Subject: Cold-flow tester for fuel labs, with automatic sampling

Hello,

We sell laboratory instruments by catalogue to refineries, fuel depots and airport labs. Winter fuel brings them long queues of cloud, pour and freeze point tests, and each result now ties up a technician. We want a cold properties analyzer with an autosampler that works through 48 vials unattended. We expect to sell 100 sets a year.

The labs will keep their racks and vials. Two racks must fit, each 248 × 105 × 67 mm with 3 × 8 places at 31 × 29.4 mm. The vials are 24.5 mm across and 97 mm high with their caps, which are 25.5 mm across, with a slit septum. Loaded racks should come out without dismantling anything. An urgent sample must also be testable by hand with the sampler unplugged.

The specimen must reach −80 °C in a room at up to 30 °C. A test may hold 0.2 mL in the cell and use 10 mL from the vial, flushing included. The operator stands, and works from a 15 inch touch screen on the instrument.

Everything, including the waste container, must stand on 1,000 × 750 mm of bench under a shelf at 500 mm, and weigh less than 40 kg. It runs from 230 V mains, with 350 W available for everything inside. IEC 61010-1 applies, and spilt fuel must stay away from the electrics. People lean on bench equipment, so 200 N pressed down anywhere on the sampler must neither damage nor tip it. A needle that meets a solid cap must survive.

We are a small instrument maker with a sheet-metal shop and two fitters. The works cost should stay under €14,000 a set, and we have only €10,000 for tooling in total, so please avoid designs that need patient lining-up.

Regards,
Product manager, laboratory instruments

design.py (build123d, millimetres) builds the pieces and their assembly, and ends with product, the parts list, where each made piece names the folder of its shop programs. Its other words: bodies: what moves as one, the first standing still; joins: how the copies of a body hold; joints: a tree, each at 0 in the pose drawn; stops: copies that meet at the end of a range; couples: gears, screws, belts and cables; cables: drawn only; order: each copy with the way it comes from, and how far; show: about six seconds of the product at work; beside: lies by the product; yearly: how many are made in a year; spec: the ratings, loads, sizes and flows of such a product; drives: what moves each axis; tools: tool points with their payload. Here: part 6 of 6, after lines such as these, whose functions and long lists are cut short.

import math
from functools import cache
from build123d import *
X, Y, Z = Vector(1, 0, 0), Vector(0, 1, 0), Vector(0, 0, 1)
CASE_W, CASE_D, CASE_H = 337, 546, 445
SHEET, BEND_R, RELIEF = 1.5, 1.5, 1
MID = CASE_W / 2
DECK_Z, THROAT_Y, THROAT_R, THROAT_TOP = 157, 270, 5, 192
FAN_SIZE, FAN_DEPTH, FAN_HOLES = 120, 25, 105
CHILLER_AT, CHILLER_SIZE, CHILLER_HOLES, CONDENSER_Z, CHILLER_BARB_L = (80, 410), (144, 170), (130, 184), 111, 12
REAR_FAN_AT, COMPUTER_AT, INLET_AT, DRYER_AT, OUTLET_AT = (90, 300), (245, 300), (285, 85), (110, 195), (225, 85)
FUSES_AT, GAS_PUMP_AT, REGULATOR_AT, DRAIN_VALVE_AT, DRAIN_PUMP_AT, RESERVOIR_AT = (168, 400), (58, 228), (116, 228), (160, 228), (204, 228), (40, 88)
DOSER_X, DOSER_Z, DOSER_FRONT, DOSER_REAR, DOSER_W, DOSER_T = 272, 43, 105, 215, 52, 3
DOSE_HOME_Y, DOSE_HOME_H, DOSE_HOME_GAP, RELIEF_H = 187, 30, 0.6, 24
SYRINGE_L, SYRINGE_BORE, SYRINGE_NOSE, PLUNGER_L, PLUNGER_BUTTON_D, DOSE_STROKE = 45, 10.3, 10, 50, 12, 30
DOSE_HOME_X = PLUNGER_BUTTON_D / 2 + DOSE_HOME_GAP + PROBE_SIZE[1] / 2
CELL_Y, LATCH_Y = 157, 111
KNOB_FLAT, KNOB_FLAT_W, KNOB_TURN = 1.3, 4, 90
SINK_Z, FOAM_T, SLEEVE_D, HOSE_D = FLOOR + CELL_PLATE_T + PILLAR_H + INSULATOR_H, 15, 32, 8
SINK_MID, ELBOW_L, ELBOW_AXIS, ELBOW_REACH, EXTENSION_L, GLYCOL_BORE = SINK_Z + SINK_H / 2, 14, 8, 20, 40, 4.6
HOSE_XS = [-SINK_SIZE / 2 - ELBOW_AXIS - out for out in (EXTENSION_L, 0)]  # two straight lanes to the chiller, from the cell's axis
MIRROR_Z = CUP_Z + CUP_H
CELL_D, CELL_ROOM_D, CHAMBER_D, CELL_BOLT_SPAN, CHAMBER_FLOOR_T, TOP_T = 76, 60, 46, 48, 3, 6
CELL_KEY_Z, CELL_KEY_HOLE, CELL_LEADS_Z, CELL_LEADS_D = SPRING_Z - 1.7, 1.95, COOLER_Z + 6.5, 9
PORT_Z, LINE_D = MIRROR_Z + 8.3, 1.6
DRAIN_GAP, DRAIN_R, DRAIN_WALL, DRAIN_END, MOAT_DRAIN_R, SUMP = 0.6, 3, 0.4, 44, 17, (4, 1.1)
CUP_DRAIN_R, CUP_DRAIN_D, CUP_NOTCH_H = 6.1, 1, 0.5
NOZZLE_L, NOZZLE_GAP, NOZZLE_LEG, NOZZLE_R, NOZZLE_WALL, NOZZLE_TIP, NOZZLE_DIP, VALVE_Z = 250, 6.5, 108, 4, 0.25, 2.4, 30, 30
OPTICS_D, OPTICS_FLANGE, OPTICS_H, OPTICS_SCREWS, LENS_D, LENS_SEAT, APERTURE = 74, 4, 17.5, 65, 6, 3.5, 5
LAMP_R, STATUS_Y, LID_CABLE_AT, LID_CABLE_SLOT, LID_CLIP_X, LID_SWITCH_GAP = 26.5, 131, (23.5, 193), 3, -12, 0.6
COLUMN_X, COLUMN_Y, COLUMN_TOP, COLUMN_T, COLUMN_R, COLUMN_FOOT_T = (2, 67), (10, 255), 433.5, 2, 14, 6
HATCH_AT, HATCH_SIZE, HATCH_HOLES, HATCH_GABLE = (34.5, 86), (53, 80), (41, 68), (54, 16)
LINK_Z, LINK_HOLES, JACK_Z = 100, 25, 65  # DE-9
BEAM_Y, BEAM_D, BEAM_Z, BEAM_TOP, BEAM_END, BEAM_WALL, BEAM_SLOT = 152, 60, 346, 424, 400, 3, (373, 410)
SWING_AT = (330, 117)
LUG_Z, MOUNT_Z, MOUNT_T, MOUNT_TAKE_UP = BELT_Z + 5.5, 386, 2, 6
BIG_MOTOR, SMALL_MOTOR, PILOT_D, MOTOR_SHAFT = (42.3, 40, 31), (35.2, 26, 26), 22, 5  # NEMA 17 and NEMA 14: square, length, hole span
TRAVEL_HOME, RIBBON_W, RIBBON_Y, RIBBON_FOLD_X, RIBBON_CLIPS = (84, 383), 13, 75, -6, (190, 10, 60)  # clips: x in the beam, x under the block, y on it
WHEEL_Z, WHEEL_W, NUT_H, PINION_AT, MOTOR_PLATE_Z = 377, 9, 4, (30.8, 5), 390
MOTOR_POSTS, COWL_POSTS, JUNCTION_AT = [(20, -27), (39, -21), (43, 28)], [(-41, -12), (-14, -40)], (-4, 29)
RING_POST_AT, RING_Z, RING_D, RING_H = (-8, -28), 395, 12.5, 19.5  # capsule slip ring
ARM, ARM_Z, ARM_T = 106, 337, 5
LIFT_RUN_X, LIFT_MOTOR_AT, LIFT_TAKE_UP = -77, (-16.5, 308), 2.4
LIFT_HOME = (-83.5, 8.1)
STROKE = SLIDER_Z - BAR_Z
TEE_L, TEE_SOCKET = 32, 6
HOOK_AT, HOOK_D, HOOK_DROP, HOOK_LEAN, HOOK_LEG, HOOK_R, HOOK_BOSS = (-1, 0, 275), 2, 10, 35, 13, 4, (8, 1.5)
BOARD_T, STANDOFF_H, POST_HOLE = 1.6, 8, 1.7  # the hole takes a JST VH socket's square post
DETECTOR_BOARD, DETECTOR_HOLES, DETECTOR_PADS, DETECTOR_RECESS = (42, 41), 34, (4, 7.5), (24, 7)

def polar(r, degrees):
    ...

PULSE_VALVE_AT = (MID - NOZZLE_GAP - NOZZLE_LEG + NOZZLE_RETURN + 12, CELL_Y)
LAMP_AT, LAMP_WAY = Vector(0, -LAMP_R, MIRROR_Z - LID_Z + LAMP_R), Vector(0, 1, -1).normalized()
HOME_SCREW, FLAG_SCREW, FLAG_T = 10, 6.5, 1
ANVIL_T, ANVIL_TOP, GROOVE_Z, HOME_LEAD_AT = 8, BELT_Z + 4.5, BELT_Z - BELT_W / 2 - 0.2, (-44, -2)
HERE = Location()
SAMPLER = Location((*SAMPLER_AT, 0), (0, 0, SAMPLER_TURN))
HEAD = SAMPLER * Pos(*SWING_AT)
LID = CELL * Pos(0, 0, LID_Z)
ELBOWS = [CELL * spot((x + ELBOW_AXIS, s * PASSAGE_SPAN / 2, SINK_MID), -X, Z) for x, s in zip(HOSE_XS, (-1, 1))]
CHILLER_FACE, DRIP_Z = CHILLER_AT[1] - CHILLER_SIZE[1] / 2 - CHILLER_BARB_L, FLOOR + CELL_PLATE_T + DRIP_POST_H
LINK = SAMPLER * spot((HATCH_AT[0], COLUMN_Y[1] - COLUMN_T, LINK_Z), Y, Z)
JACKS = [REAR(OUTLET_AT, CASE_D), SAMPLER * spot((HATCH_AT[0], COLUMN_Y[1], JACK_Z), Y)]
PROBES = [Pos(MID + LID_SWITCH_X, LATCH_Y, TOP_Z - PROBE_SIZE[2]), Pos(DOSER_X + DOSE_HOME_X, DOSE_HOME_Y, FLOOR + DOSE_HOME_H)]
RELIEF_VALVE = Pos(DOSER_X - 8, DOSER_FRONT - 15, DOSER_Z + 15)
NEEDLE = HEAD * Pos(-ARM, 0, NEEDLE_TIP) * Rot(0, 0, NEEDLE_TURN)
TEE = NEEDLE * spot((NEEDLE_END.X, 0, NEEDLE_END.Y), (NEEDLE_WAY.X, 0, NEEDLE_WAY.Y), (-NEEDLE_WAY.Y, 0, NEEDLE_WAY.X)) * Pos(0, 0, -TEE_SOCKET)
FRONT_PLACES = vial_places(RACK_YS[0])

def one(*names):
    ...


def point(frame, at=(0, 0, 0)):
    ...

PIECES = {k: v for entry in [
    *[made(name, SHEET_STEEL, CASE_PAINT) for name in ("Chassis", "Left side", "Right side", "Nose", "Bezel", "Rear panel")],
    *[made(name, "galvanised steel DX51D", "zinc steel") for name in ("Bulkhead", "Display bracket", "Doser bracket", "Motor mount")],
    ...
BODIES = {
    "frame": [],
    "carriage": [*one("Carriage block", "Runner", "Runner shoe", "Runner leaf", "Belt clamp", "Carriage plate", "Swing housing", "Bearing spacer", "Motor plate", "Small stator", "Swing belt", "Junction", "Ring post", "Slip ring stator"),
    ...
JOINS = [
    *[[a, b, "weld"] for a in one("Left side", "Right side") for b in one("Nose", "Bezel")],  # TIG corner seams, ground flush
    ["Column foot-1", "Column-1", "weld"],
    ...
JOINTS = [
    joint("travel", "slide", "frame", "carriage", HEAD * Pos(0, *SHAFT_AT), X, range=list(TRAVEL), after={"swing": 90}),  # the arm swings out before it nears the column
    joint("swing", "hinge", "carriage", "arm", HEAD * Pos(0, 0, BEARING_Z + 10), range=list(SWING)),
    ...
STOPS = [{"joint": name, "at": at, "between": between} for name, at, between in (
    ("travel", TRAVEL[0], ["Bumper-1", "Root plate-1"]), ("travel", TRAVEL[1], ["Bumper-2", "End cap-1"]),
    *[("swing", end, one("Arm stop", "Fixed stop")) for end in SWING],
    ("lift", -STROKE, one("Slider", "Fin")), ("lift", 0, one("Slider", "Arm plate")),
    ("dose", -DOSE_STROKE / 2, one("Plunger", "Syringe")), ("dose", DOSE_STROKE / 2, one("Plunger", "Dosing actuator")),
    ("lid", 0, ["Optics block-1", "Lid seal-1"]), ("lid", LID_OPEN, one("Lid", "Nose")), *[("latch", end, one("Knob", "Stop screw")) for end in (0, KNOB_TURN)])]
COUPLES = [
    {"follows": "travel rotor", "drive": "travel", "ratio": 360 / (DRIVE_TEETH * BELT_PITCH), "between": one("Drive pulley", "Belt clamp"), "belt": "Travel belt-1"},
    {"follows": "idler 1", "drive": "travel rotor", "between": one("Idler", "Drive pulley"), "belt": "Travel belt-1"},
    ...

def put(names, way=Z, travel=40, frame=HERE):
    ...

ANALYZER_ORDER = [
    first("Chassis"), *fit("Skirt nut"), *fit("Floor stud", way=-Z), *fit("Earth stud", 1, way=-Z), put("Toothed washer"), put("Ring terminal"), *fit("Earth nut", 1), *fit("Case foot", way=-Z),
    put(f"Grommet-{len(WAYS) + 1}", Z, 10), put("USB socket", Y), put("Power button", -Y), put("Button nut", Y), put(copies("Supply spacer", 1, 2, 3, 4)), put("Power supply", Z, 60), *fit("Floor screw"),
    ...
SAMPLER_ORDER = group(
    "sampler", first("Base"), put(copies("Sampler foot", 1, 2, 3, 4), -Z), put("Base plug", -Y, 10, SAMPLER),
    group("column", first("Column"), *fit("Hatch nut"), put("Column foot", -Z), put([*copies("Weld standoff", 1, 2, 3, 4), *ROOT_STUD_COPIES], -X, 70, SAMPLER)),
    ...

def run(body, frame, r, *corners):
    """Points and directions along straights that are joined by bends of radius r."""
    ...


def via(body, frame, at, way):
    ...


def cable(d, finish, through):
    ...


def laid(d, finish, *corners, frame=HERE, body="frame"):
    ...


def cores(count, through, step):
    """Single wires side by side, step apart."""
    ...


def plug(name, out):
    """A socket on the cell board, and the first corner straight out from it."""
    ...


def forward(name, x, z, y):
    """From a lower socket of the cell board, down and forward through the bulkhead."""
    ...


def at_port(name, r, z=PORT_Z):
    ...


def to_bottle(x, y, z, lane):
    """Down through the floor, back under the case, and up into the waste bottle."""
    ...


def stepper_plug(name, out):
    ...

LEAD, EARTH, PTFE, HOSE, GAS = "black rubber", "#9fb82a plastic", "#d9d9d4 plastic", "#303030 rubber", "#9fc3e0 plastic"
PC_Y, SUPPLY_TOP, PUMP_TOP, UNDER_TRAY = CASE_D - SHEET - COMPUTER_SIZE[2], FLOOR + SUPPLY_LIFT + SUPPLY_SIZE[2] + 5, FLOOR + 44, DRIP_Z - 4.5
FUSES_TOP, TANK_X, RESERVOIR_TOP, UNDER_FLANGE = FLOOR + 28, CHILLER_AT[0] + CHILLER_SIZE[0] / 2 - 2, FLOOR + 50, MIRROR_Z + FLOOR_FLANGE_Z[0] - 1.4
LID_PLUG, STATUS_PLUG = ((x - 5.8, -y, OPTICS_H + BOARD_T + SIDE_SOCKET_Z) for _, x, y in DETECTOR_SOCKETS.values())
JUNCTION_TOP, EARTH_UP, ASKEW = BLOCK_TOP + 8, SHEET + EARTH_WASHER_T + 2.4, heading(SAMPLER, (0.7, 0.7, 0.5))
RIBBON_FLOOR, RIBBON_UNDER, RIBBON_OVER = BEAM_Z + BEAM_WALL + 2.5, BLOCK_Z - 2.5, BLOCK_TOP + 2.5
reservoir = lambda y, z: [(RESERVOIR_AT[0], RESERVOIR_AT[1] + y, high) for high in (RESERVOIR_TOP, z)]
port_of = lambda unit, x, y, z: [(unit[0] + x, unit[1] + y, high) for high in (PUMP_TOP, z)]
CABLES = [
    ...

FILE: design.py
    laid(3, LEAD, *forward("dose home", 287, 69, 225), (313, DOSE_HOME_Y, 69), *[point(PROBES[1], (x, 0, 3.7)) for x in (313 - DOSER_X - DOSE_HOME_X, 19)]),
    laid(3, LEAD, *plug("gas pump", 317), (145.5, 317, 181), (145.5, 317, 58), (84, 317, 58), (84, 268, 58), (58, 268, 58), (58, 268, 30), (58, GAS_PUMP_AT[1] + 27, 30)),
    laid(3, LEAD, *plug("pulse valve", 321.5), (145.5, 321.5, 181), (145.5, 321.5, 62), (93, 321.5, 62), (93, 215, 62), (PULSE_VALVE_AT[0], 200, 45), (PULSE_VALVE_AT[0], CELL_Y + 21, 45)),
    laid(3, LEAD, *plug("pressure", 319), (242, 319, 205), (141, 319, 205), (141, 319, 66), (75, 319, 66), (75, 270, 66), (30, 270, 66), (30, 230, 32.5),
         (RESERVOIR_AT[0], 175, 32.5), (RESERVOIR_AT[0], RESERVOIR_AT[1] + 64, 32.5)),
    laid(3, LEAD, *plug("side fan", 352), (52, 352, 181), (52, 352, CONDENSER_Z + FAN_SIZE / 2)),
    laid(3, LEAD, *plug("coolant pump", 380), (206, 380, 105), (TANK_X, 380, 105)),
    laid(3, LEAD, *plug("compressor", 365), (218, 365, 95), (TANK_X, 365, 95)),
    laid(3, LEAD, *plug("rear fan", 490), (138, 490, 181), (138, 532, 181), (138, 532, REAR_FAN_AT[1] - FAN_SIZE / 2)),
    # The lid's cable has a plug at each end. It lies along the hinge in a free loop, and a clip takes its pull off the detector's socket
    cable(2.5, LEAD, run("frame", HERE, 8, *forward("lid", 223, 62, 226), (223, 226, 141), *[(MID + LID_CABLE_AT[0], LID_CABLE_AT[1], z) for z in (141, DECK_Z + 1)])
          + run("lid", LID, 8, (10, 31, 13), (-25.5, 31, 13), (-25.5, *LID_PLUG[1:]), LID_PLUG)),
    *cores(2, run("lid", LID, 2.8, LAMP_AT - LAMP_WAY * 5, LAMP_AT - LAMP_WAY * 7.5, (6, -31, 22), *[(DETECTOR_PADS[0], -DETECTOR_PADS[1], z) for z in (22, OPTICS_H + BOARD_T)]), (2.5, 0, 0)),
    *cores(2, run("lid", LID, 2.8, *[(x, STATUS_Y - CELL_Y, z) for x, z in ((0, 20.5), (0, 15), (-25, 15), (-25, STATUS_PLUG[2]))], (-25, *STATUS_PLUG[1:]), STATUS_PLUG), (1.25, 1.2, 1.1)),  # slack enough to unplug it
    # Water with 55% glycol at -25 C from the chiller through the sink and back, in 6 x 8 hose that lies in the sleeves and the jacket from end to end
    *[laid(HOSE_D, HOSE, (MID + x, CHILLER_FACE, SINK_MID), point(elbow, (0, ELBOW_REACH, ELBOW_AXIS))) for x, elbow in zip(HOSE_XS, ELBOWS)],
    # Dry air: pump, dryer, regulator and reservoir; from there to the pulse valve, to the chamber, and into the stack's room, which it leaves beside the leads.
    # The chamber vents to the bottle by a hose of 2.5 bore, so a pulse raises its pressure by an eighth of the 0.14 bar
    laid(4, GAS, *port_of(GAS_PUMP_AT, 0, 12, 68), (26, 240, 68), (26, 240, 108), (26, 308, 108), *[(x, y, DRYER_AT[1]) for x, y in ((26, 308), (102, 350), (102, CASE_D - SHEET - 144))]),
    laid(4, GAS, *port_of(REGULATOR_AT, 0, 16, UNDER_TRAY), (38, 244, UNDER_TRAY), (38, 244, 116), (38, 304, 116), *[(x, y, DRYER_AT[1]) for x, y in ((38, 304), (118, 335), (118, CASE_D - SHEET - 144))]),
    laid(4, GAS, *port_of(REGULATOR_AT, 0, -16, UNDER_TRAY), (116, 118, UNDER_TRAY), *reservoir(30, UNDER_TRAY)[::-1]),
    laid(4, GAS, *reservoir(10, 75), (PULSE_VALVE_AT[0], 98, 75), (PULSE_VALVE_AT[0], 98, VALVE_Z), (PULSE_VALVE_AT[0], CELL_Y - 29, VALVE_Z)),
    laid(LINE_D, GAS, *reservoir(-10, 82), at_port("purge", 132, 82), at_port("purge", 132), at_port("purge", CELL_D / 2 + 6)),
    laid(LINE_D, GAS, *reservoir(-30, UNDER_TRAY), (146, 58, UNDER_TRAY), (146, 232, UNDER_TRAY), (146, 232, 118), (MID + 1, 232, 118), *[(MID + 1, y, CELL_LEADS_Z - 2.8) for y in (216, CELL_Y + CELL_ROOM_D / 2 - 5)]),
    laid(4, PTFE, at_port("vent", CELL_D / 2 + 12), at_port("vent", 73), *to_bottle(313, 230, PORT_Z, 1)),
    # Fuel, in PTFE tube of 1 mm bore, 1.3 mL from needle to cup: valve and syringe, relief valve, an open end that drips into the cup; from cup and moat through
    # the drain valve and pump to the bottle. It comes in and leaves through the floor, so none passes the electrics and none is tied to the cover
    cable(LINE_D, PTFE, via("needle", TEE, (0, 0, TEE_L), Z) + via("arm", HEAD, (-52, -55, 289), (1, -0.3, -0.85)) + via("arm", HEAD, (-22, -36, 262), (0.6, 1, -0.5))
          + via("arm", HEAD, (HOOK_AT[0] - 10.7, 0, HOOK_AT[2] - 18.4), (0, 1, -0.15)) + via("arm", HEAD, (-23, 26, 224), (-0.6, 0.1, -0.8)) + via("arm", HEAD, (-56, 26, 193), (-1, 0, -0.7))
          + via("frame", SAMPLER, (205, 125, 163), (-1, -0.5, -0.3)) + via("frame", SAMPLER, (112, 50, 143), (-0.7, -1, -0.2))
          + run("frame", HERE, 5.2, (CASE_W + 6, 240, 80), (CASE_W + 6, 240, 3), (319, 240, 3), (319, 240, 81), (319, 90, 81), (280, 90, 81), (280, 90, DOSER_Z + 22))),
    laid(LINE_D, PTFE, point(RELIEF_VALVE, (0, 0, RELIEF_H + 8)), (264, 90, 128), (264, CELL_Y, 128), (264, CELL_Y, PORT_Z), at_port("sample", 4)),
    laid(LINE_D, PTFE, *[point(RELIEF_VALVE, (x, 0, RELIEF_H - 6)) for x in (-14, -22)], (242, 108, 88), (306, 108, 88), *to_bottle(306, 240, 88, 0)),
    # The cup's drain is black PTFE tube 1 x 0.5, pushed into the bore in the cup's wall; it brings in 0.3 mW. Its valve is shut during a test
    laid(CUP_DRAIN_D, "black plastic", at_port("cup", CUP_DRAIN_R, MIRROR_Z + CUP_NOTCH_H), at_port("cup", CUP_DRAIN_R), at_port("cup", DRAIN_END)),
    laid(LINE_D, PTFE, at_port("cup", 52), at_port("cup", 74), at_port("cup", 74, 70), (215, 205, 70), *port_of(DRAIN_VALVE_AT, 6, -8, 70)[::-1]),
    laid(LINE_D, PTFE, at_port("moat", 52), at_port("moat", 74), at_port("moat", 74, UNDER_TRAY), (154, 140, UNDER_TRAY), *port_of(DRAIN_VALVE_AT, -6, -8, UNDER_TRAY)[::-1]),
    laid(LINE_D, PTFE, *port_of(DRAIN_VALVE_AT, 0, 8, 66), *port_of(DRAIN_PUMP_AT, 0, -12, 66)[::-1]),
    laid(LINE_D, PTFE, *port_of(DRAIN_PUMP_AT, 0, 12, 82), *to_bottle(300, 240, 82, -1)),
    # Between the units: 24 V and RS-232
    laid(4, LEAD, point(JACKS[0], (0, 0, 2)), (OUTLET_AT[0], 590, OUTLET_AT[1]), (OUTLET_AT[0], 590, 3), point(SAMPLER, (HATCH_AT[0], 320, 3)), point(JACKS[1], (0, 0, 65)), point(JACKS[1], (0, 0, 2))),
    laid(5, "grey rubber", (275, CASE_D + 1, 265), (275, 610, 265), (275, 610, 3.5), point(SAMPLER, (HATCH_AT[0], 345, 3.5)), point(LINK, (0, 0, 92)), point(LINK, (0, 0, 6))),
    # Sampler
    laid(3, "red plastic", *stepper_plug("power", 25), (25, 180, JACK_Z), (HATCH_AT[0], 215, JACK_Z), (HATCH_AT[0], COLUMN_Y[1] - 13, JACK_Z), frame=SAMPLER),
    laid(3, LEAD, *stepper_plug("serial", HATCH_AT[0]), (HATCH_AT[0], 162, LINK_Z), (HATCH_AT[0], COLUMN_Y[1] - COLUMN_T - 12, LINK_Z), frame=SAMPLER),
    laid(3, LEAD, *stepper_plug("travel motor", 28), (28, 178, MOUNT_Z - BIG_MOTOR[1]), frame=SAMPLER),
    *cores(3, run("frame", SAMPLER, 4, *stepper_plug("travel home", 37), (37, 160, 300), (45, 196, 315), (45, 196, 356.5), (72, 196, 356.5), (78, 197, 359), (90, 206, 359),  # on the beam's rear ledge
                  (BEAM_END - 20, 206, 359), *[(BEAM_END - 1.5, SWING_AT[1] + TRAVEL_HOME[0], z) for z in (359, TRAVEL_HOME[1] - HOME_SCREW - 3)]), ASKEW),
    # The flat cable rolls between the beam's floor and the block, goes round the block's end, and is folded once on its top
    cable(1, "white plastic", run("frame", SAMPLER, 6, *stepper_plug("carriage", 30), (30, 118, 320), *[(48, SWING_AT[1] + RIBBON_Y, z) for z in (335, RIBBON_FLOOR)], (200, SWING_AT[1] + RIBBON_Y, RIBBON_FLOOR))
          + run("carriage", HEAD, 7.4, (10, RIBBON_Y, RIBBON_FLOOR), (45, RIBBON_Y, RIBBON_FLOOR), (45, RIBBON_Y, RIBBON_UNDER), (20, RIBBON_Y, RIBBON_UNDER))
          + run("carriage", HEAD, 3.2, (0, RIBBON_Y, RIBBON_UNDER), (-37, RIBBON_Y, RIBBON_UNDER), (-37, RIBBON_Y, RIBBON_OVER), *[(RIBBON_FOLD_X, y, RIBBON_OVER) for y in (RIBBON_Y, JUNCTION_AT[1] + 5.5)])),
    laid(3, LEAD, (1.5, 26, JUNCTION_TOP), (1.5, 26, 412), (PINION_AT[0] - SMALL_MOTOR[0] / 2, 18, 412), frame=HEAD, body="carriage"),
    *cores(3, run("carriage", HEAD, 3.5, (-9, JUNCTION_AT[1] - 5.5, 395), (-9, 18, 395), (*HOME_LEAD_AT, 395), (*HOME_LEAD_AT, 364.5), (-26.2, -22.6, 364.5)), ASKEW),
    laid(3, LEAD, (-9.5, 26, JUNCTION_TOP), (-9.5, 26, 411), polar(RING_D / 2, 110) + Z * 411, frame=HEAD, body="carriage"),  # seven cores, to the slip ring
    laid(3, LEAD, (0, -1.5, RING_Z - 8), (0, -1.5, 322), (21, -1.5, 322), (21, -23, 308), (LIFT_MOTOR_AT[0] + SMALL_MOTOR[0] / 2, -23, 308), frame=HEAD, body="arm"),
    *cores(3, run("arm", HEAD, 5, (0, 2.2, RING_Z - 8), (0, 2.2, 329), (0, 15, 329), (-35, 15, 329), (-48, LIFT_HOME[1], 335.5), (LIFT_HOME[0] + HOME_SCREW + 3, LIFT_HOME[1], 335.5)), ASKEW),
]


def over(place, side):
    """Travel and swing that bring the needle over a vial, with the arm to the left (-1) or right (1)."""
    rise = math.asin((place[1] - SWING_AT[1]) / ARM)
    return {"travel": round(place[0] - side * ARM * math.cos(rise) - SWING_AT[0], 2), "swing": round(90 + side * (90 + math.degrees(rise)), 2)}


product = {
    "name": "Cold properties analyzer with autosampler",
    "yearly": 100,
    "pieces": PIECES, "bodies": BODIES, "joins": JOINS, "joints": JOINTS, "stops": STOPS, "couples": COUPLES, "cables": CABLES,
    "order": [*ANALYZER_ORDER, SAMPLER_ORDER, put("@sampler", X, 200), put("Waste bottle", Y)],
    "beside": ["Waste bottle-1"],
    "drives": [  # running and holding values of the motors, through their belts
        {"joint": "travel", "by": one("Travel stator", "Travel rotor"), "rated": 40, "peak": 70, "speed": 150},
        {"joint": "swing", "by": one("Small stator", "Small rotor"), "rated": 0.35, "peak": 0.56, "speed": 120},
        {"joint": "lift", "by": ["Small stator-2", "Small rotor-2"], "rated": 18, "peak": 27, "speed": 80},
        {"joint": "dose", "by": one("Dosing actuator", "Dosing rod"), "rated": 60, "peak": 150, "speed": 5},
    ],
    "tools": [{"on": "Needle-1", "at": point(NEEDLE), "payload_kg": 0.05}],  # the tube and its fuel, estimated
    "spec": {"grams": 34000, "volts": 230, "watts": 350, "loads": [
        {"on": "Needle-1", "newtons": 27, "way": [0, 0, 1], "at": point(NEEDLE)},  # the lift stalls on a cap
        {"on": "End cap-1", "newtons": 200, "way": [0, 0, -1]},  # a hand leans on the beam
        {"in": "Chamber wall-1", "bar": 0.14}], "flows": [
        {"of": "water", "bar": 0.5, "in": point(ELBOWS[1], (0, ELBOW_REACH - 2, ELBOW_AXIS)), "out": point(ELBOWS[0], (0, ELBOW_REACH - 2, ELBOW_AXIS)), "bore": 4.5},  # water and glycol
        {"of": "fuel", "bar": 0.5, "in": point(NEEDLE, (0, 0, 2)), "out": point(TEE, (0, 0, TEE_L - 2)), "bore": 1}]},
    "show": [
        {"move": {**over(FRONT_PLACES[6], -1), "latch": KNOB_TURN, "dose": -DOSE_STROKE / 2}, "seconds": 1},
        {"move": {"lift": 4 - STROKE}, "seconds": 1.2},
        {"move": {"dose": DOSE_STROKE / 2}, "seconds": 0.6},
        {"move": {"lift": 0}, "seconds": 1.2},
        {"move": {**over(FRONT_PLACES[18], 1), "dose": -DOSE_STROKE / 2}, "seconds": 1.5},
        {"move": {"lift": 4 - STROKE}, "seconds": 1.2},
        {"move": {"lift": 0, "dose": 0}, "seconds": 1.2},
        {"move": {"travel": 0, "swing": 0, "latch": 0}, "seconds": 1.5},
    ],
}
